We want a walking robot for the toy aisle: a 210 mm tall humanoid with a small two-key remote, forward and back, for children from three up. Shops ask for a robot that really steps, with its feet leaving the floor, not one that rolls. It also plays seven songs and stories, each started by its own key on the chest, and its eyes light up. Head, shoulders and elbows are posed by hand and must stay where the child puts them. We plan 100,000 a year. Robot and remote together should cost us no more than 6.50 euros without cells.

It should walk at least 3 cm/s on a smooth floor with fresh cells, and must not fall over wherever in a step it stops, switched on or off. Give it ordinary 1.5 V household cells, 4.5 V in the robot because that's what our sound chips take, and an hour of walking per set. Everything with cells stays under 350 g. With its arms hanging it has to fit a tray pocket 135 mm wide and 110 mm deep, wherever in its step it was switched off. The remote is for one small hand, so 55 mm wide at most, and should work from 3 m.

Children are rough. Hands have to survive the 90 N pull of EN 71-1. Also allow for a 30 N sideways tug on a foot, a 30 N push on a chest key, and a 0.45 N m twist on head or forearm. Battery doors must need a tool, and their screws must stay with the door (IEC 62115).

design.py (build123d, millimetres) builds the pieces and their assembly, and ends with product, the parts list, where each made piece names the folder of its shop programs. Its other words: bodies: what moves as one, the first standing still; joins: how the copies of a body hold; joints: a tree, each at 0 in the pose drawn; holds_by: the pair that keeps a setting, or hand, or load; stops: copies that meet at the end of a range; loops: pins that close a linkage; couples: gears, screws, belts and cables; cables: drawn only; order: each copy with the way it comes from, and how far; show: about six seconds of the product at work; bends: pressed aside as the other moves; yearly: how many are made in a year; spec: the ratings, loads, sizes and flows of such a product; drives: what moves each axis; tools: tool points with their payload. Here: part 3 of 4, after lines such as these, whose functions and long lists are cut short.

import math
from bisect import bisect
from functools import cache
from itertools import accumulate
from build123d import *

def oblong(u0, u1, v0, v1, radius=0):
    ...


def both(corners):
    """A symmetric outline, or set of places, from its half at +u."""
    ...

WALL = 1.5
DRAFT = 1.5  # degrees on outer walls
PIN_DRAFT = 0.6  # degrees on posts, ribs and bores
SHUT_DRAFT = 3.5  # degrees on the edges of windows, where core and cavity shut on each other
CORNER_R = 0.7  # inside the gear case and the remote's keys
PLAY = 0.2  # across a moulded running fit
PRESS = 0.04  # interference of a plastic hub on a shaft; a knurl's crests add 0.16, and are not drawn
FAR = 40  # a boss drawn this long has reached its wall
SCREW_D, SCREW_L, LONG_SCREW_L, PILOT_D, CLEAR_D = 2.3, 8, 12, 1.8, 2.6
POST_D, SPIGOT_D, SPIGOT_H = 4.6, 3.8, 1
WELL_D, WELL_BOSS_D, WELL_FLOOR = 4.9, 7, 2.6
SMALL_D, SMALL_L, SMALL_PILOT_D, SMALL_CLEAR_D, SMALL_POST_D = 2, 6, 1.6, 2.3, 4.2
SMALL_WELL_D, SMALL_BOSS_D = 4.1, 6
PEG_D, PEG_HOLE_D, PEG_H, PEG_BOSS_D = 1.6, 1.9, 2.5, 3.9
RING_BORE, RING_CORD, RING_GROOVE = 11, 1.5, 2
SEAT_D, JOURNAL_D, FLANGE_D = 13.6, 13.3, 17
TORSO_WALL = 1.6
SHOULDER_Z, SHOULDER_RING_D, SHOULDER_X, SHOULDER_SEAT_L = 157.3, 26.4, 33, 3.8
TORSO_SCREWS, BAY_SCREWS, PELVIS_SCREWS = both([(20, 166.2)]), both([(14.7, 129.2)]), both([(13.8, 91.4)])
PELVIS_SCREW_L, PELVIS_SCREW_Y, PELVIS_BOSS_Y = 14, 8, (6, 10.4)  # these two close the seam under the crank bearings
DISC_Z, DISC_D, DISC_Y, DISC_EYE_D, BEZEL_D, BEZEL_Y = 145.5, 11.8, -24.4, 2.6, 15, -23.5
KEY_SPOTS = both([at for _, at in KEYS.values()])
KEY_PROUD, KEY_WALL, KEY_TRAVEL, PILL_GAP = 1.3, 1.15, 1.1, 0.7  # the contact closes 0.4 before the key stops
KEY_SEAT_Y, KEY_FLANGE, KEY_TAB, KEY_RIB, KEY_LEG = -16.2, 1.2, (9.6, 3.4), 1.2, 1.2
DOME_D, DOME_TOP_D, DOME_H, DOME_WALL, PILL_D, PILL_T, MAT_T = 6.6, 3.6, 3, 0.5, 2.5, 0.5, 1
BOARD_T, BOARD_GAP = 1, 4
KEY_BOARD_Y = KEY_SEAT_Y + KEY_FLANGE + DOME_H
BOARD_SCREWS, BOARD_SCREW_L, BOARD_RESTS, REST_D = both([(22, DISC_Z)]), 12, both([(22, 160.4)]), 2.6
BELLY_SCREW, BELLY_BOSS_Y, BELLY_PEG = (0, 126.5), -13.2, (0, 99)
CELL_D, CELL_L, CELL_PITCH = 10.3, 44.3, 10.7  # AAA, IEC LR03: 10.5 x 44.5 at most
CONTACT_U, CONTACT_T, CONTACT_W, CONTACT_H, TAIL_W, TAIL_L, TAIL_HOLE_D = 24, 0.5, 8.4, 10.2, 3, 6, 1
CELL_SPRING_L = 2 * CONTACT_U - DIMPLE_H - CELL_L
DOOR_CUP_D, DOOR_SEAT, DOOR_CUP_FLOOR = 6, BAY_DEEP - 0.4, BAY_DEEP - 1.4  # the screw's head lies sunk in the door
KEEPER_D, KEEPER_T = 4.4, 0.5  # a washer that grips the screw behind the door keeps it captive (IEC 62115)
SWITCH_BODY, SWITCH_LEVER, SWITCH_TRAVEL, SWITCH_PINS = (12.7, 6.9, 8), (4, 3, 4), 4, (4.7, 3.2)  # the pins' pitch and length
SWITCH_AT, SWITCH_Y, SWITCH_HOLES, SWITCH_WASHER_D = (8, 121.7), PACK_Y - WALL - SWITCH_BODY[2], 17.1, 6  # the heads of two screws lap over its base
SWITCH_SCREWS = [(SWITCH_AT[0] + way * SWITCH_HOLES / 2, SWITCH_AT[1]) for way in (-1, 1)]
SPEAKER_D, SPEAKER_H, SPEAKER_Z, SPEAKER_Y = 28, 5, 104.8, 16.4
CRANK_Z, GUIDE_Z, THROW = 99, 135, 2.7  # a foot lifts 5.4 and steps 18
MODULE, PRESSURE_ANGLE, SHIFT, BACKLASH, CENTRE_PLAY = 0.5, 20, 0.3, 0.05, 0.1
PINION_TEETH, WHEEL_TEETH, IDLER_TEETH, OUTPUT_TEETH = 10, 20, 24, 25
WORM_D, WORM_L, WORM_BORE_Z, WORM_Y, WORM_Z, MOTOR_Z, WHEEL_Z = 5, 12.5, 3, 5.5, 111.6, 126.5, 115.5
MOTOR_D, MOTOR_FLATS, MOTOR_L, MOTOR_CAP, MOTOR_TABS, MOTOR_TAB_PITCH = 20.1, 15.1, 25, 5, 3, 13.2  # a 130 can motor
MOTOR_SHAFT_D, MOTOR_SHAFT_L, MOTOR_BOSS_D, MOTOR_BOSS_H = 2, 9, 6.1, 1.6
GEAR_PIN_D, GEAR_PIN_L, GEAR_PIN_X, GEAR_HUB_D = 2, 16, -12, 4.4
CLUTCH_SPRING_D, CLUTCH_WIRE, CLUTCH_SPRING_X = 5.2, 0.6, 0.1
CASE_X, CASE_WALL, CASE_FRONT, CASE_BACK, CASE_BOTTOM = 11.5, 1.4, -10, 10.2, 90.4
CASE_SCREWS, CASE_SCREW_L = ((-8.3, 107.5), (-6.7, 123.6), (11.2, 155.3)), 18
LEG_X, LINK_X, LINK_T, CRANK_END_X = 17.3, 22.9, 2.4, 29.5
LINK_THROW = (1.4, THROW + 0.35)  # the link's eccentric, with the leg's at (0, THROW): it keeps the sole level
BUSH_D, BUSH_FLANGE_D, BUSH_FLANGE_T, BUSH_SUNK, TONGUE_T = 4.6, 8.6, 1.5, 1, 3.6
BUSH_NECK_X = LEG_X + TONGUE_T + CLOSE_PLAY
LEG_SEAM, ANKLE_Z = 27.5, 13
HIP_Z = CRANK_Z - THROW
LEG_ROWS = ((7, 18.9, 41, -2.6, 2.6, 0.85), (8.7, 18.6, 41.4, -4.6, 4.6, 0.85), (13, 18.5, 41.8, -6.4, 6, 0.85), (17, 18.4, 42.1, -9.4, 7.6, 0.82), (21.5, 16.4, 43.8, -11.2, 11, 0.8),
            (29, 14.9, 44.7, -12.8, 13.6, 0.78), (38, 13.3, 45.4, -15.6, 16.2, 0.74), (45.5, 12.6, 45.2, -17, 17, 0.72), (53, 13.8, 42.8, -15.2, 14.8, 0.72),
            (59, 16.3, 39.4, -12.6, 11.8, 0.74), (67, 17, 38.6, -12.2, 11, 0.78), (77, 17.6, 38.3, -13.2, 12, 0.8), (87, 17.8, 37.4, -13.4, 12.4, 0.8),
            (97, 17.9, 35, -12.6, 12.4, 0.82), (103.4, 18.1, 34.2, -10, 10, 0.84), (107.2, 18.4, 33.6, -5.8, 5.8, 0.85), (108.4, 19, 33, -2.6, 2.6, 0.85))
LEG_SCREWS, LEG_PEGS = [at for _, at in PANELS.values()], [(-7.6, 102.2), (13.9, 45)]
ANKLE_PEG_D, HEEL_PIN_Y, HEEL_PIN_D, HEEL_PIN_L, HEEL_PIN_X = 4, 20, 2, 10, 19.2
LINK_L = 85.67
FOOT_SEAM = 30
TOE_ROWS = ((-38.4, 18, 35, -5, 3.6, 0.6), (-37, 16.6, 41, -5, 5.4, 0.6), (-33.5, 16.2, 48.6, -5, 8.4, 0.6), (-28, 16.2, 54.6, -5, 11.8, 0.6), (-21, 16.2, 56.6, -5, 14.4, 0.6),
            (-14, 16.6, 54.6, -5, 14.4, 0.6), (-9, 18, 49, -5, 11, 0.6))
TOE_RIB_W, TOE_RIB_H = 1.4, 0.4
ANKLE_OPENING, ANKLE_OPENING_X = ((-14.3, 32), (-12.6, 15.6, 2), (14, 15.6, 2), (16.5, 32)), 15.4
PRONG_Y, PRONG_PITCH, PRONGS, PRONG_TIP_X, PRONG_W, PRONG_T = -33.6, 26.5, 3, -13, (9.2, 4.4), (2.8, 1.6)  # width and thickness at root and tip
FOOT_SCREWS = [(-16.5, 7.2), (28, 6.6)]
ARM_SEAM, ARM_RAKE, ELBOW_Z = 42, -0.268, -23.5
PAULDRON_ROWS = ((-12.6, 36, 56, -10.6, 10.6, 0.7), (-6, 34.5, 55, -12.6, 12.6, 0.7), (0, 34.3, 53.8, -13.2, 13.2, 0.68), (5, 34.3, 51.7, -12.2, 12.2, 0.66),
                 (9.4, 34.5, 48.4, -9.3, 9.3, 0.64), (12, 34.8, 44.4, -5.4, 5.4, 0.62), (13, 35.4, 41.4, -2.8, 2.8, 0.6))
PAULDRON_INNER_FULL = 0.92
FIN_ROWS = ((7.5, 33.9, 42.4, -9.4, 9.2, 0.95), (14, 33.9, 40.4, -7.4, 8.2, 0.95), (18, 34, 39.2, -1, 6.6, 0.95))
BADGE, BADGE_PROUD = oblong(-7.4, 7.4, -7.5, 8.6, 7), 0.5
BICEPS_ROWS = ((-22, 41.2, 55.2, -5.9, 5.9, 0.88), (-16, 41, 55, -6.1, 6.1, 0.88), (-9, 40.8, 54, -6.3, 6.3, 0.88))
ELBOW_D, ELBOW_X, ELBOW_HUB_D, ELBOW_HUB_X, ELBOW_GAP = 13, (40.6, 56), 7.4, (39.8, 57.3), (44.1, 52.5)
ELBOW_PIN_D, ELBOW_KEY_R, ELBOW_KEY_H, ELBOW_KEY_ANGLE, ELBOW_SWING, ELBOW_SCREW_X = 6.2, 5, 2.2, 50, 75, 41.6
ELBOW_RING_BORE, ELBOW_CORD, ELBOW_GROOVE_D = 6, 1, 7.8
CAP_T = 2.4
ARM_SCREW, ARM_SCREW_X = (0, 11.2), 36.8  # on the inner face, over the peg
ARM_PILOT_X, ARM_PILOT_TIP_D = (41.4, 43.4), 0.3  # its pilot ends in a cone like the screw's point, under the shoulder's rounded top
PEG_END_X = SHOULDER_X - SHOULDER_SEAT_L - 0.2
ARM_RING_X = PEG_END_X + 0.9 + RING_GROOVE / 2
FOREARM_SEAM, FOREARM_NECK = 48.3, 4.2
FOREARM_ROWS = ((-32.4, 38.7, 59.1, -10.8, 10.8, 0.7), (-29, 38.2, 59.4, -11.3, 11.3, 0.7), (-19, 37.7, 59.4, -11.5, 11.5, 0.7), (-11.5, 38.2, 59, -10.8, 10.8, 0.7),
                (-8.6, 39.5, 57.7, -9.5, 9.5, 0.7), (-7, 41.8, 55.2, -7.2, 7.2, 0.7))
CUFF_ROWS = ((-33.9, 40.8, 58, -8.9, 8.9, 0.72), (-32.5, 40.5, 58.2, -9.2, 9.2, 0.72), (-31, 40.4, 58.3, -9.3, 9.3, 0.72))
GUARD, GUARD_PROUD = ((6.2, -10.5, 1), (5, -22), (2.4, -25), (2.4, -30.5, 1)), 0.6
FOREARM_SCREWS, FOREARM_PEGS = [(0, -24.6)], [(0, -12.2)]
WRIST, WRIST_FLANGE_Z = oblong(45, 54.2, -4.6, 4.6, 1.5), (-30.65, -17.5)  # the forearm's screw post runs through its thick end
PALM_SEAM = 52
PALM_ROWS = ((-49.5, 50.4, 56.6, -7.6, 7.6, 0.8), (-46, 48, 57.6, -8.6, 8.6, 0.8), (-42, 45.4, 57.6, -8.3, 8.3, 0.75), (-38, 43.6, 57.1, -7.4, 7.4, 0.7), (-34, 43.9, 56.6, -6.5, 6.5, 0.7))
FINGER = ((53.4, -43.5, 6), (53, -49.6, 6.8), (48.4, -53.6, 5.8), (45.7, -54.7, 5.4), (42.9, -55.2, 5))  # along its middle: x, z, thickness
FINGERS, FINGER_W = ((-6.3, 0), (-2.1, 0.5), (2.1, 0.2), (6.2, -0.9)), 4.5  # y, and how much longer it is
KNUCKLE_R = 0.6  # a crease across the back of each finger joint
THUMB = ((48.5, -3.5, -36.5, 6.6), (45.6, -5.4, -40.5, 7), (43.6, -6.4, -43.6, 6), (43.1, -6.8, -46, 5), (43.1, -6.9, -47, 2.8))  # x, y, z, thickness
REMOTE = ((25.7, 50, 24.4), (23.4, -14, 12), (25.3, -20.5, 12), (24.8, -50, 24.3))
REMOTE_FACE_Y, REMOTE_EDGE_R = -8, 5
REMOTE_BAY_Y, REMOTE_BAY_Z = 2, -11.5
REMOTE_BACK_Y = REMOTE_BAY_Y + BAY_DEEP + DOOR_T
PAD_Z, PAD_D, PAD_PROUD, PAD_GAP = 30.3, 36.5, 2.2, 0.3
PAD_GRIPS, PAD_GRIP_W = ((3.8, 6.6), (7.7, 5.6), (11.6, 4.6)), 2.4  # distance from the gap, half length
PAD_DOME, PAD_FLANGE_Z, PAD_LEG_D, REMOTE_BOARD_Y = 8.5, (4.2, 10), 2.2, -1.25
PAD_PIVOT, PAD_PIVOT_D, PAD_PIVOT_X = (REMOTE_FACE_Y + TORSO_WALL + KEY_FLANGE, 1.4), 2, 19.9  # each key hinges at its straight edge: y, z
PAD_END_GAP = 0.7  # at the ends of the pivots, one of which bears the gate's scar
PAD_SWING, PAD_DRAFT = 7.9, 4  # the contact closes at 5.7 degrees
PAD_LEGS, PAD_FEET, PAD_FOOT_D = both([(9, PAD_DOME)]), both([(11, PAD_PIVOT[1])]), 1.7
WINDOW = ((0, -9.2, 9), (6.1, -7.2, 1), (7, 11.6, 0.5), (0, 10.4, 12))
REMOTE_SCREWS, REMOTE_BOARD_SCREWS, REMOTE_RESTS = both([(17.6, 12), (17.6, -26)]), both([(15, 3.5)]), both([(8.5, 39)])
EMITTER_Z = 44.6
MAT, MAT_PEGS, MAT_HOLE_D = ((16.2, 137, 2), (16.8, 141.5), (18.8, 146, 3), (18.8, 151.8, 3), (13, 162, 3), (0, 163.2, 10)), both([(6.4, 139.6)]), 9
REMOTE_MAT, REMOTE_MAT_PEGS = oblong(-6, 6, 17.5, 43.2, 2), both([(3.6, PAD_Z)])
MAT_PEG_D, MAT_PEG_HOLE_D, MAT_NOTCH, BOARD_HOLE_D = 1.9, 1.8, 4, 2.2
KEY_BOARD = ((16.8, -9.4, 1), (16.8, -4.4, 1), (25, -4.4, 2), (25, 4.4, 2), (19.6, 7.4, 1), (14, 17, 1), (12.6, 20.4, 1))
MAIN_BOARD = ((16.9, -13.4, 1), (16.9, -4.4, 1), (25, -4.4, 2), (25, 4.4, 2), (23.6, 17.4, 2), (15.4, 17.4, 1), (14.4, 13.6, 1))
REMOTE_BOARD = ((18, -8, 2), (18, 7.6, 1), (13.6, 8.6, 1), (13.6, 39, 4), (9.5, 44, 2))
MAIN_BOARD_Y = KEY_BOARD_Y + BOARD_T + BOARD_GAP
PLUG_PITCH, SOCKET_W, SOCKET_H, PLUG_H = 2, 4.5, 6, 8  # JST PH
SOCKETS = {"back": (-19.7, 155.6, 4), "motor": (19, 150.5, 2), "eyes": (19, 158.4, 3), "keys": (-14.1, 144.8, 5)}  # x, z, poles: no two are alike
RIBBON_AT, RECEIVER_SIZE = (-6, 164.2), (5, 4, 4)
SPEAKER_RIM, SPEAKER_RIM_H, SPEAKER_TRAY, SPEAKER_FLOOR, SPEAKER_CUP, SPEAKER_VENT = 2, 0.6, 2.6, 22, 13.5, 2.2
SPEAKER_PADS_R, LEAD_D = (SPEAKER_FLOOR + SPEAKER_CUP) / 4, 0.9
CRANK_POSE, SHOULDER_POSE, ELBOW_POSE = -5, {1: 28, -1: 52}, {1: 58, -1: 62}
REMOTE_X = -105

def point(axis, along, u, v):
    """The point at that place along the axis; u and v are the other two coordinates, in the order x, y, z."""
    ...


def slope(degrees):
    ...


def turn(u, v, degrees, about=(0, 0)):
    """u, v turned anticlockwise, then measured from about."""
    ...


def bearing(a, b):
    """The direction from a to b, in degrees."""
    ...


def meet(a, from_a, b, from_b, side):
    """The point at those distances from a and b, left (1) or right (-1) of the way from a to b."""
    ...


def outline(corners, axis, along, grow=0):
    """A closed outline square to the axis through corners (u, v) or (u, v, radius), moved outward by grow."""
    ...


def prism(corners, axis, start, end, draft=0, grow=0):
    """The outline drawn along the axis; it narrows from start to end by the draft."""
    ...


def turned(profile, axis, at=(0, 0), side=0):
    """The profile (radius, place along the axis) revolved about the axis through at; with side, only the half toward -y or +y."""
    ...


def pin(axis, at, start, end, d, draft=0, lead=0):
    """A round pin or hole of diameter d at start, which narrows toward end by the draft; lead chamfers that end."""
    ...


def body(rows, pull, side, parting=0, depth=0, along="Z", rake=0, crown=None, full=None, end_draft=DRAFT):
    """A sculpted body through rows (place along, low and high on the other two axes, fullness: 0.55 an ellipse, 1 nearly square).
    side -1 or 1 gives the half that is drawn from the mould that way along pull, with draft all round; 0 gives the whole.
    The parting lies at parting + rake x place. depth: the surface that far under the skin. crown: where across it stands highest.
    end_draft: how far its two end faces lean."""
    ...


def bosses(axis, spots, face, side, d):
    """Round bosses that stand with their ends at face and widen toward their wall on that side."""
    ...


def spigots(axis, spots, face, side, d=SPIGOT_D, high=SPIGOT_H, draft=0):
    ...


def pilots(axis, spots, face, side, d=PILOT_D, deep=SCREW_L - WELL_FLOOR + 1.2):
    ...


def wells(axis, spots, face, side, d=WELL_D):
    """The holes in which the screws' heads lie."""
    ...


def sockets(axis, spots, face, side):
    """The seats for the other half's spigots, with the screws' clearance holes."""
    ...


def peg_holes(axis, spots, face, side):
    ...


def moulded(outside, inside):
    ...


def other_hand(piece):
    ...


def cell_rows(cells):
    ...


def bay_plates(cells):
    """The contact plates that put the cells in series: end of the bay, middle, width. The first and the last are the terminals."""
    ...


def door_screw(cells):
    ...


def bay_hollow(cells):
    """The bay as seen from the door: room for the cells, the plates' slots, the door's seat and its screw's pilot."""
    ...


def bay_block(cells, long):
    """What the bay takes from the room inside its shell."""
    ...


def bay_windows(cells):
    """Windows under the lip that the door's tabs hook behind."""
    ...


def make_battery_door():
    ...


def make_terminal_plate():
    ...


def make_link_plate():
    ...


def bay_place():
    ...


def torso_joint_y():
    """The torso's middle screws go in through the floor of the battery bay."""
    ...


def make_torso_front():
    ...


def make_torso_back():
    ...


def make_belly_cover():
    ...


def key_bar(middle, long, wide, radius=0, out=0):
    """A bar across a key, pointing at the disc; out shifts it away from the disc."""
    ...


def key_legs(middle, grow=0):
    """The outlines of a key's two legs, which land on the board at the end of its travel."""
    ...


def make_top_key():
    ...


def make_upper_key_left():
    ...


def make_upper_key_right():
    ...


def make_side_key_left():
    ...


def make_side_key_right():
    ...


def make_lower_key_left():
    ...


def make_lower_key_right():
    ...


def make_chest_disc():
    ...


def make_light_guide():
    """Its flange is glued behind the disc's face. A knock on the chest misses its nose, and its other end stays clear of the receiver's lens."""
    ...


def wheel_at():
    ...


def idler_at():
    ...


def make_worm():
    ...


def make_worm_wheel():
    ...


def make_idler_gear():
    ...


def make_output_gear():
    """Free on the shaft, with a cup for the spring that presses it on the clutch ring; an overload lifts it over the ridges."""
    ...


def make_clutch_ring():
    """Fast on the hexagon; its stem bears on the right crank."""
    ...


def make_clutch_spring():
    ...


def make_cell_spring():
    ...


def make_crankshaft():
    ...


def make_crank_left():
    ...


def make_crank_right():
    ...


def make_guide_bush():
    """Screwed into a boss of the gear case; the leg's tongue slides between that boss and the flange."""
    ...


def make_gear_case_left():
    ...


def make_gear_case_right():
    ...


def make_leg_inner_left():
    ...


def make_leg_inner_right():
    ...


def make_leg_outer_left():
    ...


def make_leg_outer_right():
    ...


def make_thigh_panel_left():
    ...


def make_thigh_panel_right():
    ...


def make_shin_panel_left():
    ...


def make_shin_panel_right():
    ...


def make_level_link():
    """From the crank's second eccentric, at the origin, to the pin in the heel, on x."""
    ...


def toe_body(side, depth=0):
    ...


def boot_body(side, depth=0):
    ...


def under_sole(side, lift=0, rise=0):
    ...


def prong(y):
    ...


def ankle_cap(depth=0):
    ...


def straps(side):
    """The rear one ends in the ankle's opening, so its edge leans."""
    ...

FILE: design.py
@cache
def foot_outside(side):
    heel = (HEEL_PIN_Y, ANKLE_Z)
    with BuildPart() as foot:
        add(boot_body(side))
        for strap in straps(side):
            add(strap)
        add(toe_body(side))
        if side > 0:
            add(toe_body(side, -TOE_RIB_H) & prism(oblong(FOOT_SEAM - 1, FOOT_SEAM + TOE_RIB_W, TOE_ROWS[1][0], TOE_ROWS[-2][0]), "Z", 3, 20))
            add(ankle_cap())
        else:
            add([prong(PRONG_Y + k * PRONG_PITCH) for k in range(PRONGS)])
            add(wells("X", FOOT_SCREWS, FOOT_SEAM, side), mode=Mode.SUBTRACT)
        add(under_sole(side), mode=Mode.SUBTRACT)
        if side > 0:
            add(spigots("X", FOOT_SCREWS, FOOT_SEAM, side))
            add(pin("X", heel, FOOT_SEAM + 0.5, LINK_X + LINK_T + 0.2, HEEL_PIN_D + 2.3, PIN_DRAFT))
    return foot.part


@cache
def foot_inside(side):
    heel, leg_side = (HEEL_PIN_Y, ANKLE_Z), LEG_ROWS[2][1 + (side > 0)]
    with BuildPart() as room:
        add(boot_body(side, WALL))
        add(toe_body(side, WALL))
        if side > 0:
            add(ankle_cap(WALL))
        add(under_sole(side, WALL - 0.1, 1), mode=Mode.SUBTRACT)
        add(prism(ANKLE_OPENING, "X", FOOT_SEAM, FOOT_SEAM + side * ANKLE_OPENING_X, PIN_DRAFT))
        add(bosses("X", [(0, ANKLE_Z)], leg_side + side * (PLAY + 0.1), side, ANKLE_PEG_D + 1), mode=Mode.SUBTRACT)
        add(pin("X", (0, ANKLE_Z), leg_side + side, leg_side - side * 4.2, ANKLE_PEG_D + 0.08, PIN_DRAFT, 0.3), mode=Mode.SUBTRACT)
        if side > 0:
            add(bosses("X", FOOT_SCREWS, FOOT_SEAM, side, POST_D) + bosses("X", [heel], FOOT_SEAM, side, HEEL_PIN_D + 2.4), mode=Mode.SUBTRACT)
            add(pilots("X", FOOT_SCREWS, FOOT_SEAM, side, deep=10))
            add(pin("X", heel, HEEL_PIN_X + HEEL_PIN_L + 0.2, LINK_X, HEEL_PIN_D, -PIN_DRAFT))
            add(pin("X", heel, FOOT_SEAM - 2, FOOT_SEAM + 8, HEEL_PIN_D - 0.5, PIN_DRAFT))  # coring
        else:
            add(bosses("X", FOOT_SCREWS, FOOT_SEAM, side, WELL_BOSS_D) + bosses("X", [heel], LINK_X - 0.2, side, HEEL_PIN_D + 2.4), mode=Mode.SUBTRACT)
            add(pin("X", heel, HEEL_PIN_X, LINK_X, HEEL_PIN_D, -PIN_DRAFT))
            add(sockets("X", FOOT_SCREWS, FOOT_SEAM, side))
    return room.part


@cache
def foot_half(side):
    return moulded(foot_outside(side), foot_inside(side))


def make_foot_inner_left():
    return foot_half(-1)


def make_foot_inner_right():
    return other_hand(foot_half(-1))


def make_foot_outer_left():
    return foot_half(1)


def make_foot_outer_right():
    return other_hand(foot_half(1))


# ---------------------------------------------------------------- upper arm: side -1 is the inner half, with the shoulder peg

def arm_body(rows, side, depth=0, full=None):
    return body(rows, "X", side, ARM_SEAM, depth, rake=ARM_RAKE, full=full)


def pauldron(side, depth=0):
    return arm_body(PAULDRON_ROWS, side, depth, PAULDRON_INNER_FULL if side < 0 else None)


def elbow_keys(side, z, play=0, swing=0):
    """The two keys on a cheek of the fork that end the elbow's swing; with play and swing, their grooves in the forearm."""
    face, axis = ELBOW_GAP[side > 0], Axis((0, 0, z), (1, 0, 0))
    section = Face(outline(oblong(face + side * 0.6, face - side * (ELBOW_KEY_H + play), z + 2.5, z + ELBOW_KEY_R + play), "Y", 0))
    return [Solid.revolve(section.rotate(axis, start - ELBOW_KEY_ANGLE / 2), ELBOW_KEY_ANGLE + swing, axis) for start in (0, 180)]


def arm_pilot():
    (full, end), r = ARM_PILOT_X, SMALL_PILOT_D / 2 + 0.02
    return turned([(0, ARM_SCREW_X), (r, ARM_SCREW_X), (r - (full - ARM_SCREW_X) * slope(PIN_DRAFT), full), (ARM_PILOT_TIP_D / 2, end), (0, end)], "X", ARM_SCREW)


def arm_posts():
    """The outer half's shoulder post and elbow pin."""
    return [pin("X", (0, 0), PEG_END_X + WALL, 56, POST_D - 0.2, -PIN_DRAFT), pin("X", (0, ELBOW_Z), ELBOW_GAP[1] + 1, ELBOW_GAP[0] - 0.6, ELBOW_PIN_D + 0.1, PIN_DRAFT, 0.3)]


@cache
def upper_arm_outside(side):
    face, hub, r = ELBOW_X[side > 0], ELBOW_HUB_X[side > 0], ELBOW_D / 2
    start = ELBOW_GAP[side > 0] - side
    cheek = [(0, start), (r + 0.1, start), (r, face - side * 0.8), (r - 0.8, face), (ELBOW_HUB_D / 2, face), (ELBOW_HUB_D / 2 - 0.5, hub), (0, hub)]
    collar, shoulder = SHOULDER_X + 0.2, ARM_RING_X + RING_GROOVE / 2
    peg = [(0, 37), (FLANGE_D / 2 + 0.2, 37), (FLANGE_D / 2, collar), (JOURNAL_D / 2, collar), (JOURNAL_D / 2, shoulder), (RING_BORE / 2, shoulder),
           (RING_BORE / 2, PEG_END_X + 0.3), (RING_BORE / 2 - 0.3, PEG_END_X), (0, PEG_END_X)]
    with BuildPart() as arm:
        add(pauldron(side))
        add(arm_body(FIN_ROWS, side))
        add(arm_body(BICEPS_ROWS, side))
        add(turned(cheek, "X", (0, ELBOW_Z)))
        add(elbow_keys(side, ELBOW_Z))
        if side > 0:
            add(pauldron(side, -BADGE_PROUD) & prism(BADGE, "X", 46, 60, DRAFT))
            add(pin("X", (0, 0), PEG_END_X + WALL, ARM_SEAM + 2, POST_D - 0.2, -PIN_DRAFT))
            add(arm_posts()[1])
        else:
            add(turned(peg, "X"))
            add(pin("X", (0, ELBOW_Z), ELBOW_SCREW_X, hub - 1, SMALL_POST_D), mode=Mode.SUBTRACT)
            add(bosses("X", [ARM_SCREW], ARM_SCREW_X, side, SMALL_WELL_D), mode=Mode.SUBTRACT)
    return arm.part

@cache
def upper_arm_inside(side):
    with BuildPart() as room:
        add(pauldron(side, WALL))
        add(arm_body(BICEPS_ROWS, side, WALL) & prism(oblong(-9, 9, ELBOW_Z + ELBOW_D / 2, 0), "X", FOREARM_SEAM - side * 9, ELBOW_GAP[side > 0] + side * 0.5))
        add(prism(oblong(-9, 9, ELBOW_Z - 9, ELBOW_Z + ELBOW_D / 2 + 0.2), "X", ELBOW_GAP[side > 0], FOREARM_SEAM - side * 2.5, -SHUT_DRAFT))  # the fork
        add(elbow_keys(side, ELBOW_Z), mode=Mode.SUBTRACT)
        add(bosses("X", [ARM_SCREW], ARM_SEAM - side * 5, side, SMALL_POST_D if side > 0 else SMALL_BOSS_D), mode=Mode.SUBTRACT)
        if side > 0:
            add(arm_pilot())
            add(arm_posts(), mode=Mode.SUBTRACT)
            add(pilots("X", [(0, 0)], PEG_END_X + WALL, side, deep=18) + pilots("X", [(0, ELBOW_Z)], ELBOW_GAP[0], side, SMALL_PILOT_D, 10.5))
        else:
            add(pin("X", (0, 0), 38, PEG_END_X + WALL, RING_BORE - 2.6, PIN_DRAFT))
            add([pin("X", (0, 0), 33, PEG_END_X - 1, CLEAR_D), pin("X", ARM_SCREW, ARM_SEAM, ARM_SCREW_X - 0.5, SMALL_CLEAR_D)])
            add([pin("X", (0, ELBOW_Z), ELBOW_GAP[0] + 3, ELBOW_GAP[0] - 0.6, ELBOW_PIN_D + 0.1), pin("X", (0, ELBOW_Z), ELBOW_GAP[0], ELBOW_SCREW_X - 0.5, SMALL_CLEAR_D)])
    return room.part


@cache
def upper_arm_half(side):
    return moulded(upper_arm_outside(side), upper_arm_inside(side))


def make_upper_arm_inner_left():
    return upper_arm_half(-1)


def make_upper_arm_inner_right():
    return other_hand(upper_arm_half(-1))


def make_upper_arm_outer_left():
    return upper_arm_half(1)


def make_upper_arm_outer_right():
    return other_hand(upper_arm_half(1))


def make_shoulder_cap():
    with BuildPart() as cap:
        add(turned([(CLEAR_D / 2, -CAP_T), (FLANGE_D / 2 - 0.3, -CAP_T), (FLANGE_D / 2, 0.3 - CAP_T), (FLANGE_D / 2, 0), (JOURNAL_D / 2, 0), (JOURNAL_D / 2, 0.9),
                    (RING_BORE / 2 + 0.05, 0.9), (RING_BORE / 2 + 0.05, 0), (CLEAR_D / 2, 0)], "Z"))
    return cap.part


# ---------------------------------------------------------------- forearm and hand

def forearm_body(side, depth=0):
    return body(FOREARM_ROWS, "X", side, FOREARM_SEAM, depth)


def elbow_bore(side, end):
    """It widens both ways from the floor of the keys' grooves, where the mould's two pins meet."""
    return pin("X", (0, 0), ELBOW_GAP[side > 0] - side * (ELBOW_KEY_H + PLAY), end, ELBOW_PIN_D + PLAY + 0.02, -PIN_DRAFT)


@cache
def forearm_outside(side):
    face, r = ELBOW_GAP[side > 0] - side * PLAY / 2, ELBOW_D / 2 - 0.1
    with BuildPart() as arm:
        add(forearm_body(side))
        add(body(CUFF_ROWS, "X", side, FOREARM_SEAM))
        add(pin("X", (0, 0), FOREARM_SEAM, face, 2 * r, DRAFT, 0.3))
        add(prism(oblong(-FOREARM_NECK, FOREARM_NECK, -8, -3.6), "X", FOREARM_SEAM, face - side * 0.4, DRAFT))
        add(elbow_keys(side, 0, PLAY, ELBOW_SWING), mode=Mode.SUBTRACT)
        add(elbow_bore(side, face + side), mode=Mode.SUBTRACT)
        if side > 0:
            add(forearm_body(side, -GUARD_PROUD) & prism(both(GUARD), "X", 54, 62, DRAFT))
            add(spigots("X", FOREARM_SCREWS, FOREARM_SEAM, side) + spigots("X", FOREARM_PEGS, FOREARM_SEAM, side, PEG_D, PEG_H))
        else:
            add(wells("X", FOREARM_SCREWS, FOREARM_SEAM, side), mode=Mode.SUBTRACT)
    return arm.part


@cache
def forearm_inside(side):
    (x0, y0, _), _, (x1, y1, _), _ = WRIST
    with BuildPart() as room:
        add(forearm_body(side, WALL))
        add(prism(oblong(y0, y1, CUFF_ROWS[0][0] - 1, WRIST_FLANGE_Z[0] + WALL), "X", FOREARM_SEAM, (x1 if side > 0 else x0) + side * 0.05, SHUT_DRAFT, 0.4))
        add(bosses("X", FOREARM_PEGS, FOREARM_SEAM, side, PEG_BOSS_D) + bosses("X", FOREARM_SCREWS, FOREARM_SEAM, side, POST_D if side > 0 else WELL_BOSS_D), mode=Mode.SUBTRACT)
        if side > 0:
            add(pilots("X", FOREARM_SCREWS, FOREARM_SEAM, side))
        else:
            add(sockets("X", FOREARM_SCREWS, FOREARM_SEAM, side) + peg_holes("X", FOREARM_PEGS, FOREARM_SEAM, side))
        add([elbow_bore(side, FOREARM_SEAM), pin("X", (0, 0), FOREARM_SEAM, FOREARM_SEAM + side * 0.75, ELBOW_GROOVE_D)])
    return room.part


@cache
def forearm_half(side):
    return moulded(forearm_outside(side), forearm_inside(side))


def make_forearm_inner_left():
    return forearm_half(-1)


def make_forearm_inner_right():
    return other_hand(forearm_half(-1))


def make_forearm_outer_left():
    return forearm_half(1)


def make_forearm_outer_right():
    return other_hand(forearm_half(1))


def digit(joints, width=None):
    """A finger through its joints (x, y, z, thickness), with rounded edges."""
    sections = []
    for k, (*at, thick) in enumerate(joints):
        way = Vector(*joints[min(k + 1, len(joints) - 1)][:3]) - Vector(*joints[max(k - 1, 0)][:3])
        plane = Plane(at, x_dir=Vector(0, 1, 0).cross(way), z_dir=way)
        wide = width or thick
        sections.append(plane * outline(oblong(-thick / 2, thick / 2, -wide / 2, wide / 2, 0.32 * wide), "Z", 0))
    return Solid.make_loft(sections, ruled=True)


def knuckles(joints):
    """The creases across the back of a finger."""
    creases = []
    for (x0, _, z0, _), (x, y, z, thick), (x1, _, z1, _) in zip(joints, joints[1:], joints[2:]):
        creases.append(pin("Y", turn(thick / 2 + 0.1, 0, bearing((x0, z0), (x1, z1)) + 90, (x, z)), y - FINGER_W, y + FINGER_W, 2 * KNUCKLE_R))
    return creases


def wrist_core():
    """The hand is hollow from the wrist."""
    return prism(oblong(46.3, 53.5, -3.4, 3.4, 2), "Z", WRIST_FLANGE_Z[1] + 15, -43, 1)


def wrist_eyes():
    """The holes by which the hand hangs on the screw bosses of both forearm halves."""
    return [pin("X", FOREARM_SCREWS[0], FOREARM_SEAM + 0.2, 40, WELL_BOSS_D + PLAY, -PIN_DRAFT), pin("X", FOREARM_SCREWS[0], FOREARM_SEAM, 58, POST_D + PLAY, -PIN_DRAFT)]


def thumb_slide():
    """The steel that forms the gap between thumb and palm."""
    return prism(oblong(THUMB[2][0], PALM_SEAM, THUMB[-1][2] - 0.5, PALM_ROWS[-1][0] - 0.3), "Y", THUMB[1][1], -FAR)


def hand_parting():
    """From the bottom up, along the middle of fingers and palm: x, z."""
    tip = FINGER[-1][0] + 0.6
    return [(tip, -100), (tip, FINGER[-1][1] - 0.3), *((x, z) for x, z, _ in FINGER[-2:1:-1]), (PALM_SEAM, FINGER[1][1] - 0.8), (PALM_SEAM, 0)]


@cache
def make_hand_left():
    with BuildPart() as hand:
        add(body(PALM_ROWS, "X", 0, PALM_SEAM))
        for y, longer in FINGERS:
            joints = [(x, y, z - longer * min(k, 2) / 2, thick) for k, (x, z, thick) in enumerate(FINGER)]
            add(digit(joints, FINGER_W) - knuckles(joints))
        add(digit(THUMB))
        add(prism(WRIST, "Z", PALM_ROWS[-1][0] - 1, WRIST_FLANGE_Z[0]))
        add(prism(WRIST, "Z", *WRIST_FLANGE_Z, grow=1))
        add([wrist_core(), *wrist_eyes()], mode=Mode.SUBTRACT)
    return hand.part


def make_hand_right():
    return other_hand(make_hand_left())


# ---------------------------------------------------------------- remote

def remote_body(side, depth=0):
    top = (REMOTE_BACK_Y if side > 0 else REMOTE_FACE_Y) - side * depth
    with BuildPart() as shell:
        add(prism(both(REMOTE), "Y", 0, top, 2, -depth))
        fillet(shell.faces().sort_by(Axis.Y)[-(side > 0)].edges(), REMOTE_EDGE_R - depth)
    return shell.part


def remote_bay_place():
    return Pos(0, REMOTE_BAY_Y, REMOTE_BAY_Z) * Rot(Y=90)


def emitter_seat(side):
    """Half of the seat for a 3 mm LED."""
    return turned([(0, EMITTER_Z), (1.55, EMITTER_Z), (1.55, 52), (0, 52)], "Z", side=side)


@cache
def remote_outside(side):
    with BuildPart() as shell:
        add(remote_body(side))
        if side < 0:
            add(spigots("Y", REMOTE_SCREWS, 0, side))
        else:
            add(wells("Y", REMOTE_SCREWS, 0, side), mode=Mode.SUBTRACT)
            add(remote_bay_place() * bay_hollow(2), mode=Mode.SUBTRACT)
            add([pin("Y", at, 0.5, REMOTE_BOARD_Y + BOARD_T, 2.6) for at in REMOTE_RESTS])
    return shell.part


@cache
def remote_inside(side):
    fork = PAD_PIVOT[1] + (PAD_PIVOT_D + PLAY) / 2
    with BuildPart() as room:
        add(remote_body(side, TORSO_WALL))
        add(emitter_seat(side))
        if side < 0:
            add(bosses("Y", REMOTE_SCREWS, 0, side, POST_D) + bosses("Y", REMOTE_BOARD_SCREWS, REMOTE_BOARD_Y, side, SMALL_POST_D), mode=Mode.SUBTRACT)
            add(pilots("Y", REMOTE_SCREWS, 0, side) + pilots("Y", REMOTE_BOARD_SCREWS, REMOTE_BOARD_Y, side, SMALL_PILOT_D, SMALL_L - 0.4))
            for way in (1, -1):  # a fork for the keys' pivots
                add(prism(oblong(way * 17, way * 26, PAD_Z - fork - 1.1, PAD_Z + fork + 1.1), "Y", PAD_PIVOT[0] + 1.4, REMOTE_FACE_Y), mode=Mode.SUBTRACT)
                add(prism(oblong(way * 16, way * (PAD_PIVOT_X + PAD_END_GAP), PAD_Z - fork, PAD_Z + fork), "Y", -3, PAD_PIVOT[0] - PAD_PIVOT_D / 2 - 0.05))
            add([pin("Y", (0, PAD_Z), REMOTE_FACE_Y - 1, 0, PAD_D + 2 * PLAY, -PIN_DRAFT), prism(both(WINDOW), "Y", -5, REMOTE_FACE_Y - 1, grow=0.1)])
            add(pin("Y", (0, PAD_Z), -1, REMOTE_FACE_Y + TORSO_WALL, PAD_D + 2.6, PIN_DRAFT) & prism(oblong(-FAR, FAR, PAD_Z + PAD_FLANGE_Z[0] - 0.4, PAD_Z + PAD_FLANGE_Z[1] + 0.4), "Y", 0, -FAR))  # seat for the key's flange
        else:
            add([remote_bay_place() * block for block in bay_block(2, CONTACT_U + 2)], mode=Mode.SUBTRACT)
            add(bosses("Y", REMOTE_SCREWS, 0, side, WELL_BOSS_D) + bosses("Y", REMOTE_RESTS, 0, side, 2.8), mode=Mode.SUBTRACT)
            add(sockets("Y", REMOTE_SCREWS, 0, side) + [remote_bay_place() * window for window in bay_windows(2)])
    return room.part


def make_remote_front():
    return moulded(remote_outside(-1), remote_inside(-1))


def make_remote_back():
    return moulded(remote_outside(1), remote_inside(1))


@cache
def pad_key_outside():
    """The forward key, about the middle of the round pad; the other is the same, turned round."""
    seat, top = REMOTE_FACE_Y + TORSO_WALL, REMOTE_FACE_Y - PAD_PROUD
    with BuildPart() as key:
        add(pin("Y", (0, 0), seat + KEY_FLANGE, top, PAD_D, PAD_DRAFT))
        fillet(key.faces().sort_by(Axis.Y)[0].edges(), 1)
        add(pin("Y", (0, 0), seat + KEY_FLANGE, seat, PAD_D + 2) & prism(oblong(-FAR, FAR, *PAD_FLANGE_Z), "Y", 0, top))
        add(prism(oblong(-FAR, FAR, -FAR, PAD_GAP / 2), "Y", seat + KEY_FLANGE, top - 1, -PIN_DRAFT), mode=Mode.SUBTRACT)
        for z, half in PAD_GRIPS:
            add(prism(oblong(-half, half, z - PAD_GRIP_W / 2, z + PAD_GRIP_W / 2, PAD_GRIP_W / 2), "Y", top + 0.3, top - 1), mode=Mode.SUBTRACT)
        add(pin("Y", (0, PAD_DOME), seat, REMOTE_BOARD_Y - DOME_H, DOME_TOP_D - 0.4))
        add([pin("Y", at, seat, REMOTE_BOARD_Y - KEY_TRAVEL, PAD_LEG_D, PIN_DRAFT) for at in PAD_LEGS])  # they land on the board
        add([pin("X", PAD_PIVOT, way * (PAD_D / 2 - 0.9), way * PAD_PIVOT_X, PAD_PIVOT_D, lead=0.3) for way in (1, -1)])
        add([pin("Y", at, seat, REMOTE_BOARD_Y - 0.05, PAD_FOOT_D, PIN_DRAFT, 0.3) for at in PAD_FEET])  # they stand on the board, and keep the pivots in their forks
    return key.part


@cache
def pad_key_inside():
    seat, under = REMOTE_FACE_Y + TORSO_WALL, REMOTE_FACE_Y - PAD_PROUD + WALL
    with BuildPart() as room:
        add(pin("Y", (0, 0), seat + KEY_FLANGE, under, PAD_D - 2.4, PAD_DRAFT) & prism(oblong(-FAR, FAR, 1.3, FAR), "Y", seat + 2, under - 1, PIN_DRAFT))
        fillet(room.edges().group_by(Axis.Y)[0] + room.edges().group_by(Axis.Y)[1], CORNER_R)
        add(bosses("Y", [(0, PAD_DOME)], 0, -1, DOME_TOP_D - 0.2) + bosses("Y", PAD_LEGS, 0, -1, PAD_LEG_D + 0.1) + bosses("Y", PAD_FEET, 0, -1, PAD_FOOT_D + 0.1), mode=Mode.SUBTRACT)
    return room.part


def make_remote_key():
    return moulded(pad_key_outside(), pad_key_inside())


def make_remote_window():
    seat = REMOTE_FACE_Y + TORSO_WALL
    with BuildPart() as window:
        add(prism(both(WINDOW), "Y", seat, REMOTE_FACE_Y + 0.1))
        add(prism(oblong(-8.2, 8.2, -6, 9.5, 1), "Y", seat, seat + KEY_FLANGE))
        add([pin("Y", (x, z), seat, REMOTE_BOARD_Y, 2.2, PIN_DRAFT) for x, z in both([(6.4, -4), (6.4, 7.5)])])  # the board holds it in
    return window.part


# ---------------------------------------------------------------- key mats and boards

def mat_outside(corners, domes, board_y):
    dome = [(0, 0.5), (DOME_D / 2, 0.5), (DOME_D / 2, MAT_T), (DOME_TOP_D / 2, DOME_H - 0.8), (DOME_TOP_D / 2 - 0.05, DOME_H), (0, DOME_H)]
    with BuildPart() as mat:
        add(prism(corners, "Y", board_y, board_y - MAT_T))
        add([turned([(r, board_y - h) for r, h in dome], "Y", at) for at in domes])
    return mat.part


def dome_rooms(domes, board_y):
    """Under each dome a stem carries the carbon pill."""
    room = [(0, -1), (DOME_D / 2 - DOME_WALL + 0.1, -1), (DOME_D / 2 - DOME_WALL, MAT_T - 0.3), (DOME_TOP_D / 2 - 0.1, DOME_H - 1.4), (PILL_D / 2, DOME_H - 1.4),
            (PILL_D / 2, PILL_GAP + PILL_T), (0, PILL_GAP + PILL_T)]
    return [turned([(r, board_y - h) for r, h in room], "Y", at) for at in domes]


def pill_places(domes, board_y):
    return [facing("Y", board_y - PILL_GAP, at, -1) for at in domes]


def key_mat(corners, domes, pegs, board_y, holes=()):
    r, behind = MAT_PEG_D / 2, BOARD_T + 0.1
    peg = [(0, -0.5), (r, -0.5), (r, behind), (r + 0.25, behind + 0.1), (r - 0.3, behind + 1.4), (0, behind + 1.4)]  # its barb is pulled through the board
    with BuildPart() as mat:
        add(mat_outside(corners, domes, board_y))
        add([*dome_rooms(domes, board_y), *holes], mode=Mode.SUBTRACT)
        add([turned([(r, board_y + y) for r, y in peg], "Y", at) for at in pegs])
    return mat.part


def pad_domes():
    return [(0, PAD_Z + way * PAD_DOME) for way in (1, -1)]


def make_key_mat():
    through = KEY_BOARD_Y + 1, KEY_BOARD_Y - 2
    windows = [prism(corners, "Y", *through) for at in KEY_SPOTS for corners in (key_legs(at, PLAY)[0], key_bar(at, MAT_NOTCH, KEY_TAB[1] - 0.6, 0.4, (DOME_D + MAT_NOTCH + 0.1) / 2))]
    return key_mat(both(MAT), KEY_SPOTS, MAT_PEGS, KEY_BOARD_Y, [pin("Y", (0, DISC_Z), *through, MAT_HOLE_D), *windows])


def make_remote_mat():
    return key_mat(REMOTE_MAT, pad_domes(), REMOTE_MAT_PEGS, REMOTE_BOARD_Y)


def from_disc(spots):
    return [(x, z - DISC_Z) for x, z in spots]


def bare_board(half, screws, pegs=()):
    with BuildPart() as board:
        add(prism(both(half), "Z", 0, BOARD_T))
        for spots, d in ((screws, BOARD_HOLE_D), (pegs, MAT_PEG_HOLE_D)):
            for at in spots:
                with Locations(at):
                    Hole(d / 2)
    return board.part


def make_key_board():
    return bare_board(KEY_BOARD, from_disc(BOARD_SCREWS), from_disc(MAT_PEGS))


def make_main_board():
    return bare_board(MAIN_BOARD, from_disc(BOARD_SCREWS))


def make_remote_board():
    return bare_board(REMOTE_BOARD, REMOTE_BOARD_SCREWS, REMOTE_MAT_PEGS)


# ---------------------------------------------------------------- bought parts

UP, DOWN = (Align.CENTER, Align.CENTER, Align.MIN), (Align.CENTER, Align.CENTER, Align.MAX)


def make_screw(d, length, washer=0):
    """A pan-head screw for plastics, with a cross recess; washer is the diameter of a flange on its head."""
    r, high = 0.95 * d, 0.83 * d
    with BuildPart() as screw:
        add(turned([(0, -length), (0.11 * d, -length), (d / 2, 0.8 * d - length), (d / 2, 0), (r, 0), (r, 0.58 * high), (0.66 * r, high), (0, high)], "Z"))
        if washer:
            Cylinder(washer / 2, 0.6, align=UP)
        with Locations((0, 0, high)):
            for angle in (0, 90):
                Box(d, 0.22 * d, 0.9 * high, rotation=(0, 0, angle), mode=Mode.SUBTRACT)
    return screw.part


def make_o_ring(bore, cord):
    with BuildPart() as ring:
        Torus((bore + cord) / 2, cord / 2)
    return ring.part


def make_keeper():
    with BuildPart() as washer:
        Cylinder(KEEPER_D / 2, KEEPER_T, align=DOWN)
        Hole(SMALL_PILOT_D / 2)
    return washer.part


def make_pill():
    with BuildPart() as pill:
        Cylinder(PILL_D / 2, PILL_T, align=UP)
    return pill.part


def make_dowel(d, length):
    with BuildPart() as dowel:
        Cylinder(d / 2, length, align=UP)
        chamfer(dowel.edges().filter_by(GeomType.CIRCLE), 0.2)
    return dowel.part


def make_spacer():
    with BuildPart() as spacer:
        Cylinder(2, BOARD_GAP, align=UP)
        Hole(BOARD_HOLE_D / 2)
    return spacer.part


def make_cell():
    r, can = CELL_D / 2, CELL_L - 1.2
    with BuildPart() as cell:
        add(turned([(0, 0), (r - 0.4, 0), (r, 0.5), (r, can - 0.5), (r - 0.4, can), (1.85, can), (1.85, CELL_L), (0, CELL_L)], "Z"))
    return cell.part


def make_led():
    with BuildPart() as led:
        Cylinder(1.5, 5.16, align=UP)
        fillet(led.edges().group_by(Axis.Z)[-1], 1.35)
        Cylinder(1.9, 1, align=UP)
        with Locations((-1.25, 0), (1.25, 0)):
            Box(0.5, 0.5, 4, align=DOWN)
    return led.part


def make_receiver():
    long, wide, high = RECEIVER_SIZE
    with BuildPart() as receiver:
        Cylinder(1.6, high, align=UP)
        fillet(receiver.edges().group_by(Axis.Z)[-1], 1.4)
        Box(long, wide, high / 2, align=UP)
    return receiver.part


def plug_length(poles):
    return PLUG_PITCH * (poles - 1) + 2.8


def make_plug(poles, less=0):
    with BuildPart() as plug:
        with Locations((0, 0, 1.5)):
            Box(SOCKET_W - 1.1 - less, plug_length(poles) - less, SOCKET_H - 1.5, align=UP)
        with Locations((0, 0, SOCKET_H)):
            Box(SOCKET_W, plug_length(poles) + 1, PLUG_H - SOCKET_H, align=UP)
        with Locations((SOCKET_W / 2 - 0.3, 0, 2.5)):
            Box(0.6, 1.2, SOCKET_H - 2.5, align=UP)  # its key
    return plug.part


def make_socket(poles):
    with BuildPart() as socket:
        Box(SOCKET_W, plug_length(poles) + 1.1, SOCKET_H, align=UP)
        add(make_plug(poles, PRESS), mode=Mode.SUBTRACT)
    return socket.part


def make_switch_body():
    long, wide, high = SWITCH_BODY
    with BuildPart() as switch:
        Box(long - 0.4, wide - 0.4, high, align=UP)
        with Locations((0, 0, high)):
            Box(long, wide, high - 0.8, align=DOWN)  # the steel frame round its base
            Box(SWITCH_LEVER[0] + SWITCH_TRAVEL + 0.2, SWITCH_LEVER[1] + 0.2, 1, align=DOWN, mode=Mode.SUBTRACT)
        with GridLocations(SWITCH_PINS[0], 0, 3, 1):
            Box(1.2, 0.4, SWITCH_PINS[1], align=DOWN)
    return switch.part


def make_switch_lever():
    with BuildPart() as lever:
        with Locations((0, 0, SWITCH_BODY[2] - 0.95)):
            Box(*SWITCH_LEVER[:2], SWITCH_LEVER[2] + 0.95, align=UP)
        chamfer(lever.edges().group_by(Axis.Z)[-1], 0.3)
    return lever.part


def make_motor_can():
    with BuildPart() as motor:
        for top, length, less in ((0, MOTOR_L - MOTOR_CAP, 0), (MOTOR_CAP - MOTOR_L, MOTOR_CAP, 1)):
            with BuildSketch(Plane.XY.offset(top)):
                Circle((MOTOR_D - less) / 2)
                Rectangle(MOTOR_D + 1, MOTOR_FLATS - less, mode=Mode.INTERSECT)
            extrude(amount=-length)
        fillet(motor.faces().sort_by(Axis.Z)[-1].edges(), 0.9)
        Cylinder(MOTOR_BOSS_D / 2, MOTOR_BOSS_H, align=UP)
        Cylinder(MOTOR_SHAFT_D / 2 + 0.02, 2 * MOTOR_BOSS_H + 2, mode=Mode.SUBTRACT)
        with Locations((0, 0, -MOTOR_L)):
            Cylinder(MOTOR_BOSS_D / 2, MOTOR_TABS / 2, align=DOWN)  # rear bearing
            with GridLocations(MOTOR_TAB_PITCH, 0, 2, 1):
                Box(0.4, 2, MOTOR_TABS, align=DOWN)
    return motor.part


def make_motor_shaft():
    with BuildPart() as shaft:
        with Locations((0, 0, MOTOR_SHAFT_L)):
            Cylinder(MOTOR_SHAFT_D / 2, MOTOR_SHAFT_L + MOTOR_BOSS_H + 0.9, align=DOWN)
        chamfer(shaft.edges().group_by(Axis.Z)[-1], 0.2)
    return shaft.part


def make_speaker_basket():
    a, b, g = SPEAKER_D / 2 - SPEAKER_RIM - 0.8, SPEAKER_FLOOR / 2, -SPEAKER_RIM_H
    with BuildPart() as basket:
        add(turned([(0, -SPEAKER_TRAY), (b, -SPEAKER_TRAY), (a, g), (SPEAKER_D / 2, g), (SPEAKER_D / 2, g - 0.5), (a + 0.5, g - 0.5), (b + 0.4, -SPEAKER_TRAY - 0.5), (0, -SPEAKER_TRAY - 0.5)], "Z"))
        with PolarLocations(SPEAKER_PADS_R, 6):
            Hole(SPEAKER_VENT / 2)
        with Locations((0, 0, -SPEAKER_H)):
            Cylinder(SPEAKER_CUP / 2, SPEAKER_H - SPEAKER_TRAY, align=UP)  # the magnet in its cup
        fillet(basket.edges().group_by(Axis.Z)[0], 0.5)
    return basket.part


def make_speaker_cone():
    rim, coil_r, low = SPEAKER_D / 2 - SPEAKER_RIM, SPEAKER_CUP * 0.36, 0.6 - SPEAKER_TRAY
    skin = [(rim, -SPEAKER_RIM_H), (rim - 2.8, -SPEAKER_RIM_H), (coil_r, low), (coil_r / 2, low + 0.9), (0, low + 1.2)]
    with BuildPart() as cone:
        add(turned([*skin, *((r, z + 0.25) for r, z in reversed(skin))], "Z"))
    return cone.part


def make_speaker_gasket():
    with BuildPart() as gasket:
        Cylinder(SPEAKER_D / 2, SPEAKER_RIM_H, align=DOWN)
        Hole(SPEAKER_D / 2 - SPEAKER_RIM)
    return gasket.part


def make_speaker_terminals():
    with BuildPart() as terminals:
        with Locations((0, -SPEAKER_PADS_R, -SPEAKER_TRAY - 0.5)):
            Box(5, 3.6, 0.6, align=DOWN)
            with GridLocations(2.7, 0, 2, 1):
                Cylinder(1.1, 0.8, align=DOWN)  # solder
    return terminals.part


# ---------------------------------------------------------------- where things stand; hand is 1 for the left, -1 for the right

HANDS = {1: "left", -1: "right"}


def crank_angle(hand):
    return CRANK_POSE + 90 * (1 - hand)


def pivots(hand):
    """y and z of the hip, the link's eye on the crank, the ankle and the heel pin."""
    hip, eye = (turn(*throw, crank_angle(hand), (0, CRANK_Z)) for throw in ((0, THROW), LINK_THROW))
    ankle = turn(ANKLE_Z - HIP_Z, 0, bearing(hip, (0, GUIDE_Z)), hip)
    return hip, eye, ankle, meet(ankle, HEEL_PIN_Y, eye, LINK_L, -1)


def on_axle(at, angle, x=0):
    """For a piece whose z lies along the robot's x."""
    return Pos(x, *at) * Rot(X=angle) * Plane.YZ.location


def facing(axis, along, at, way):
    """For a piece whose z points that way along the axis."""
    return Plane(point(axis, along, *at), x_dir=(0, 1, 0) if axis == "X" else (1, 0, 0), z_dir=point(axis, way, 0, 0)).location


def meshed(driver_at, driver_angle, driver_teeth, at, teeth):
    """The angle at which a gear has a gap for its driver's tooth."""
    line = bearing(driver_at, at)
    return line + 180 + (line - driver_angle) * driver_teeth / teeth + 180 / teeth


def cell_places(bay, cells):
    """Each cell with its plus toward a plate, and the spring at its minus."""
    return [bay * facing("X", -way * CONTACT_U, (CELL_D / 2, v), way) for v, way in zip(cell_rows(cells), (1, -1, 1))]


def plate_places(bay, cells):
    return [bay * Pos(end * CONTACT_U, 0, v) * Rot(Y=90 * end) for end, v, _ in bay_plates(cells)]


def spot(place, *at):
    return [round(v, 3) for v in (place * Pos(*at)).position]


def heading(place, *way):
    return [round(v, 4) for v in (place * Pos(*way)).position - place.position]


idler_angle = meshed((0, CRANK_Z), CRANK_POSE, OUTPUT_TEETH, idler_at(), PINION_TEETH)
wheel_angle = meshed(idler_at(), idler_angle, IDLER_TEETH, wheel_at(), PINION_TEETH)
worm_angle = -90 - 360 * (WHEEL_Z - WORM_Z) / (math.pi * MODULE) - WHEEL_TEETH * wheel_angle
on_crank, on_motor, on_speaker = on_axle((0, CRANK_Z), CRANK_POSE), facing("Z", MOTOR_Z, (0, WORM_Y), -1), facing("Y", SPEAKER_Y, (0, SPEAKER_Z), 1)
on_switch, on_remote = facing("Y", SWITCH_Y, SWITCH_AT, 1), Pos(REMOTE_X, 0, REMOTE_BACK_Y) * Rot(X=-90)
bays = ((bay_place(), 3), (on_remote * remote_bay_place(), 2))
on_leg, on_foot, on_link, on_arm, on_forearm = {}, {}, {}, {}, {}
for hand in HANDS:
    hip, eye, ankle, heel = pivots(hand)
    on_leg[hand] = Pos(0, *hip) * Rot(X=bearing(ankle, hip) - 90) * Pos(Z=-HIP_Z)
    on_foot[hand] = Pos(0, *ankle) * Rot(X=bearing(ankle, heel)) * Pos(Z=-ANKLE_Z)
    on_link[hand] = on_axle(eye, bearing(eye, heel), hand * (LINK_X + LINK_T / 2) - LINK_T / 2)
    on_arm[hand] = Pos(Z=SHOULDER_Z) * Rot(X=SHOULDER_POSE[hand])
    on_forearm[hand] = on_arm[hand] * Pos(Z=ELBOW_Z) * Rot(X=-ELBOW_POSE[hand])

if __name__ == "__main__":
    screw, short_screw, case_screw = make_screw(SCREW_D, SCREW_L), make_screw(SMALL_D, SMALL_L), make_screw(SCREW_D, CASE_SCREW_L)
    board_screw, small_screw, long_screw, led = make_screw(SMALL_D, BOARD_SCREW_L), make_screw(SMALL_D, SCREW_L), make_screw(SCREW_D, LONG_SCREW_L), make_led()
    ring, elbow_ring, cap = make_o_ring(RING_BORE, RING_CORD), make_o_ring(ELBOW_RING_BORE, ELBOW_CORD), make_shoulder_cap()
    cell, cell_spring, terminal, link_plate = make_cell(), make_cell_spring(), make_terminal_plate(), make_link_plate()
    gear_pin, heel_pin, bush, link = make_dowel(GEAR_PIN_D, GEAR_PIN_L), make_dowel(HEEL_PIN_D, HEEL_PIN_L), make_guide_bush(), make_level_link()
    spacer, pad_key, pill, keeper = make_spacer(), make_remote_key(), make_pill(), make_keeper()
    pelvis_screw, switch_screw = make_screw(SMALL_D, PELVIS_SCREW_L), make_screw(SMALL_D, SMALL_L, SWITCH_WASHER_D)
    on_socket = {name: Pos(x, MAIN_BOARD_Y + BOARD_T, z) * Rot(X=-90) for name, (x, z, _) in SOCKETS.items()}
    socket, plug = ({name: make(poles) for name, (_, _, poles) in SOCKETS.items()} for make in (make_socket, make_plug))
    assembly = Compound(children=[
        Pos() * make_torso_front(),  # Torso front-1
        Pos() * make_torso_back(),  # Torso back-1
        *[facing("Y", WELL_FLOOR, at, 1) * screw for at in TORSO_SCREWS],  # Torso screw
        *[facing("Y", torso_joint_y() + WELL_FLOOR, at, 1) * small_screw for at in BAY_SCREWS],  # Waist screw
        *[facing("Y", PELVIS_SCREW_Y, at, 1) * pelvis_screw for at in PELVIS_SCREWS],  # Pelvis screw
        Pos() * make_belly_cover(),  # Belly cover-1

        facing("Y", BELLY_BOSS_Y + 1.4, BELLY_SCREW, 1) * short_screw,  # Belly screw-1
        Pos() * make_top_key(),  # Top key-1
        Pos() * make_upper_key_left(),  # Upper key left-1
        Pos() * make_upper_key_right(),  # Upper key right-1
        Pos() * make_side_key_left(),  # Side key left-1
        Pos() * make_side_key_right(),  # Side key right-1
        Pos() * make_lower_key_left(),  # Lower key left-1
        Pos() * make_lower_key_right(),  # Lower key right-1
        Pos() * make_chest_disc(),  # Chest disc-1
        Pos() * make_light_guide(),  # Light guide-1
        Pos() * make_key_mat(),  # Key mat-1
        *[place * pill for place in pill_places(KEY_SPOTS, KEY_BOARD_Y)],  # Carbon pill
        facing("Y", KEY_BOARD_Y + BOARD_T, (0, DISC_Z), -1) * make_key_board(),  # Key board-1
        facing("Y", KEY_BOARD_Y, (0, DISC_Z), -1) * make_receiver(),  # Infrared receiver-1
        *[facing("Y", KEY_BOARD_Y + BOARD_T, at, 1) * spacer for at in BOARD_SCREWS],  # Board spacer
        facing("Y", MAIN_BOARD_Y, (0, DISC_Z), 1) * Rot(Z=180) * make_main_board(),  # Main board-1
        *[facing("Y", MAIN_BOARD_Y + BOARD_T, at, 1) * board_screw for at in BOARD_SCREWS],  # Board screw
        on_socket["motor"] * socket["motor"],  # Socket-1
        on_socket["motor"] * plug["motor"],  # Plug-1
        on_socket["eyes"] * socket["eyes"],  # Eye socket-1
        on_socket["eyes"] * plug["eyes"],  # Eye plug-1
        on_socket["back"] * socket["back"],  # Back socket-1
        on_socket["back"] * plug["back"],  # Back plug-1
        on_socket["keys"] * socket["keys"],  # Ribbon socket-1
        on_socket["keys"] * plug["keys"],  # Ribbon plug-1
        on_switch * make_switch_body(),  # Switch-1
        on_switch * Pos(X=SWITCH_TRAVEL / 2) * make_switch_lever(),  # Switch lever-1
        *[facing("Y", SWITCH_Y, at, -1) * switch_screw for at in SWITCH_SCREWS],  # Switch screw
        on_speaker * make_speaker_basket(),  # Speaker basket-1
        on_speaker * make_speaker_cone(),  # Speaker cone-1
        on_speaker * make_speaker_gasket(),  # Speaker gasket-1
        on_speaker * make_speaker_terminals(),  # Speaker terminals-1
        *[place * terminal for bay, cells in bays for place in plate_places(bay, cells)[::cells]],  # Terminal plate
        *[place * link_plate for bay, cells in bays for place in plate_places(bay, cells)[1:-1]],  # Link plate
        *[place * cell_spring for bay in bays for place in cell_places(*bay)],  # Cell spring
        *[place * Pos(Z=CELL_SPRING_L) * cell for bay in bays for place in cell_places(*bay)],  # Cell
        bay_place() * make_battery_door(),  # Battery door-1
        *[bay * facing("Y", DOOR_SEAT, door_screw(cells), 1) * small_screw for bay, cells in bays],  # Door screw
        *[bay * facing("Y", DOOR_CUP_FLOOR - 0.1, door_screw(cells), 1) * keeper for bay, cells in bays],  # Retaining washer
        Pos() * make_gear_case_left(),  # Gear case left-1
        Pos() * make_gear_case_right(),  # Gear case right-1
        *[facing("X", -CASE_X, at, -1) * case_screw for at in CASE_SCREWS],  # Case screw
        on_motor * make_motor_can(),  # Motor-1
        on_motor * make_motor_shaft(),  # Motor shaft-1
        Pos(0, WORM_Y, WORM_Z) * Rot(Z=worm_angle) * make_worm(),  # Worm-1
        on_axle(wheel_at(), wheel_angle) * make_worm_wheel(),  # Worm wheel-1
        on_axle(idler_at(), idler_angle) * make_idler_gear(),  # Idler gear-1
        *[on_axle(at, 0, GEAR_PIN_X) * gear_pin for at in (wheel_at(), idler_at())],  # Gear pin
        on_crank * make_output_gear(),  # Output gear-1
        on_crank * make_clutch_ring(),  # Clutch ring-1
        on_crank * Pos(Z=CLUTCH_SPRING_X) * make_clutch_spring(),  # Clutch spring-1
        on_crank * make_crankshaft(),  # Crankshaft-1
        Pos(Z=CRANK_Z) * Rot(X=crank_angle(1)) * make_crank_left(),  # Crank left-1
        Pos(Z=CRANK_Z) * Rot(X=crank_angle(-1)) * make_crank_right(),  # Crank right-1
        *[facing("X", 0, (0, GUIDE_Z), hand) * bush for hand in HANDS],  # Guide bush
        *[facing("X", hand * (BUSH_NECK_X + BUSH_FLANGE_T), (0, GUIDE_Z), hand) * long_screw for hand in HANDS],  # Guide screw
        on_leg[1] * make_leg_inner_left(),  # Leg inner left-1
        on_leg[1] * make_leg_outer_left(),  # Leg outer left-1
        on_leg[1] * make_thigh_panel_left(),  # Thigh panel left-1
        on_leg[1] * make_shin_panel_left(),  # Shin panel left-1
        on_leg[-1] * make_leg_inner_right(),  # Leg inner right-1
        on_leg[-1] * make_leg_outer_right(),  # Leg outer right-1
        on_leg[-1] * make_thigh_panel_right(),  # Thigh panel right-1
        on_leg[-1] * make_shin_panel_right(),  # Shin panel right-1
        *[on_leg[hand] * facing("X", hand * (LEG_SEAM - WELL_FLOOR), at, -hand) * screw for hand in HANDS for at in LEG_SCREWS],  # Leg screw
        *[on_link[hand] * link for hand in HANDS],  # Level link
        on_foot[1] * make_foot_inner_left(),  # Foot inner left-1
        on_foot[1] * make_foot_outer_left(),  # Foot outer left-1
        on_foot[-1] * make_foot_inner_right(),  # Foot inner right-1
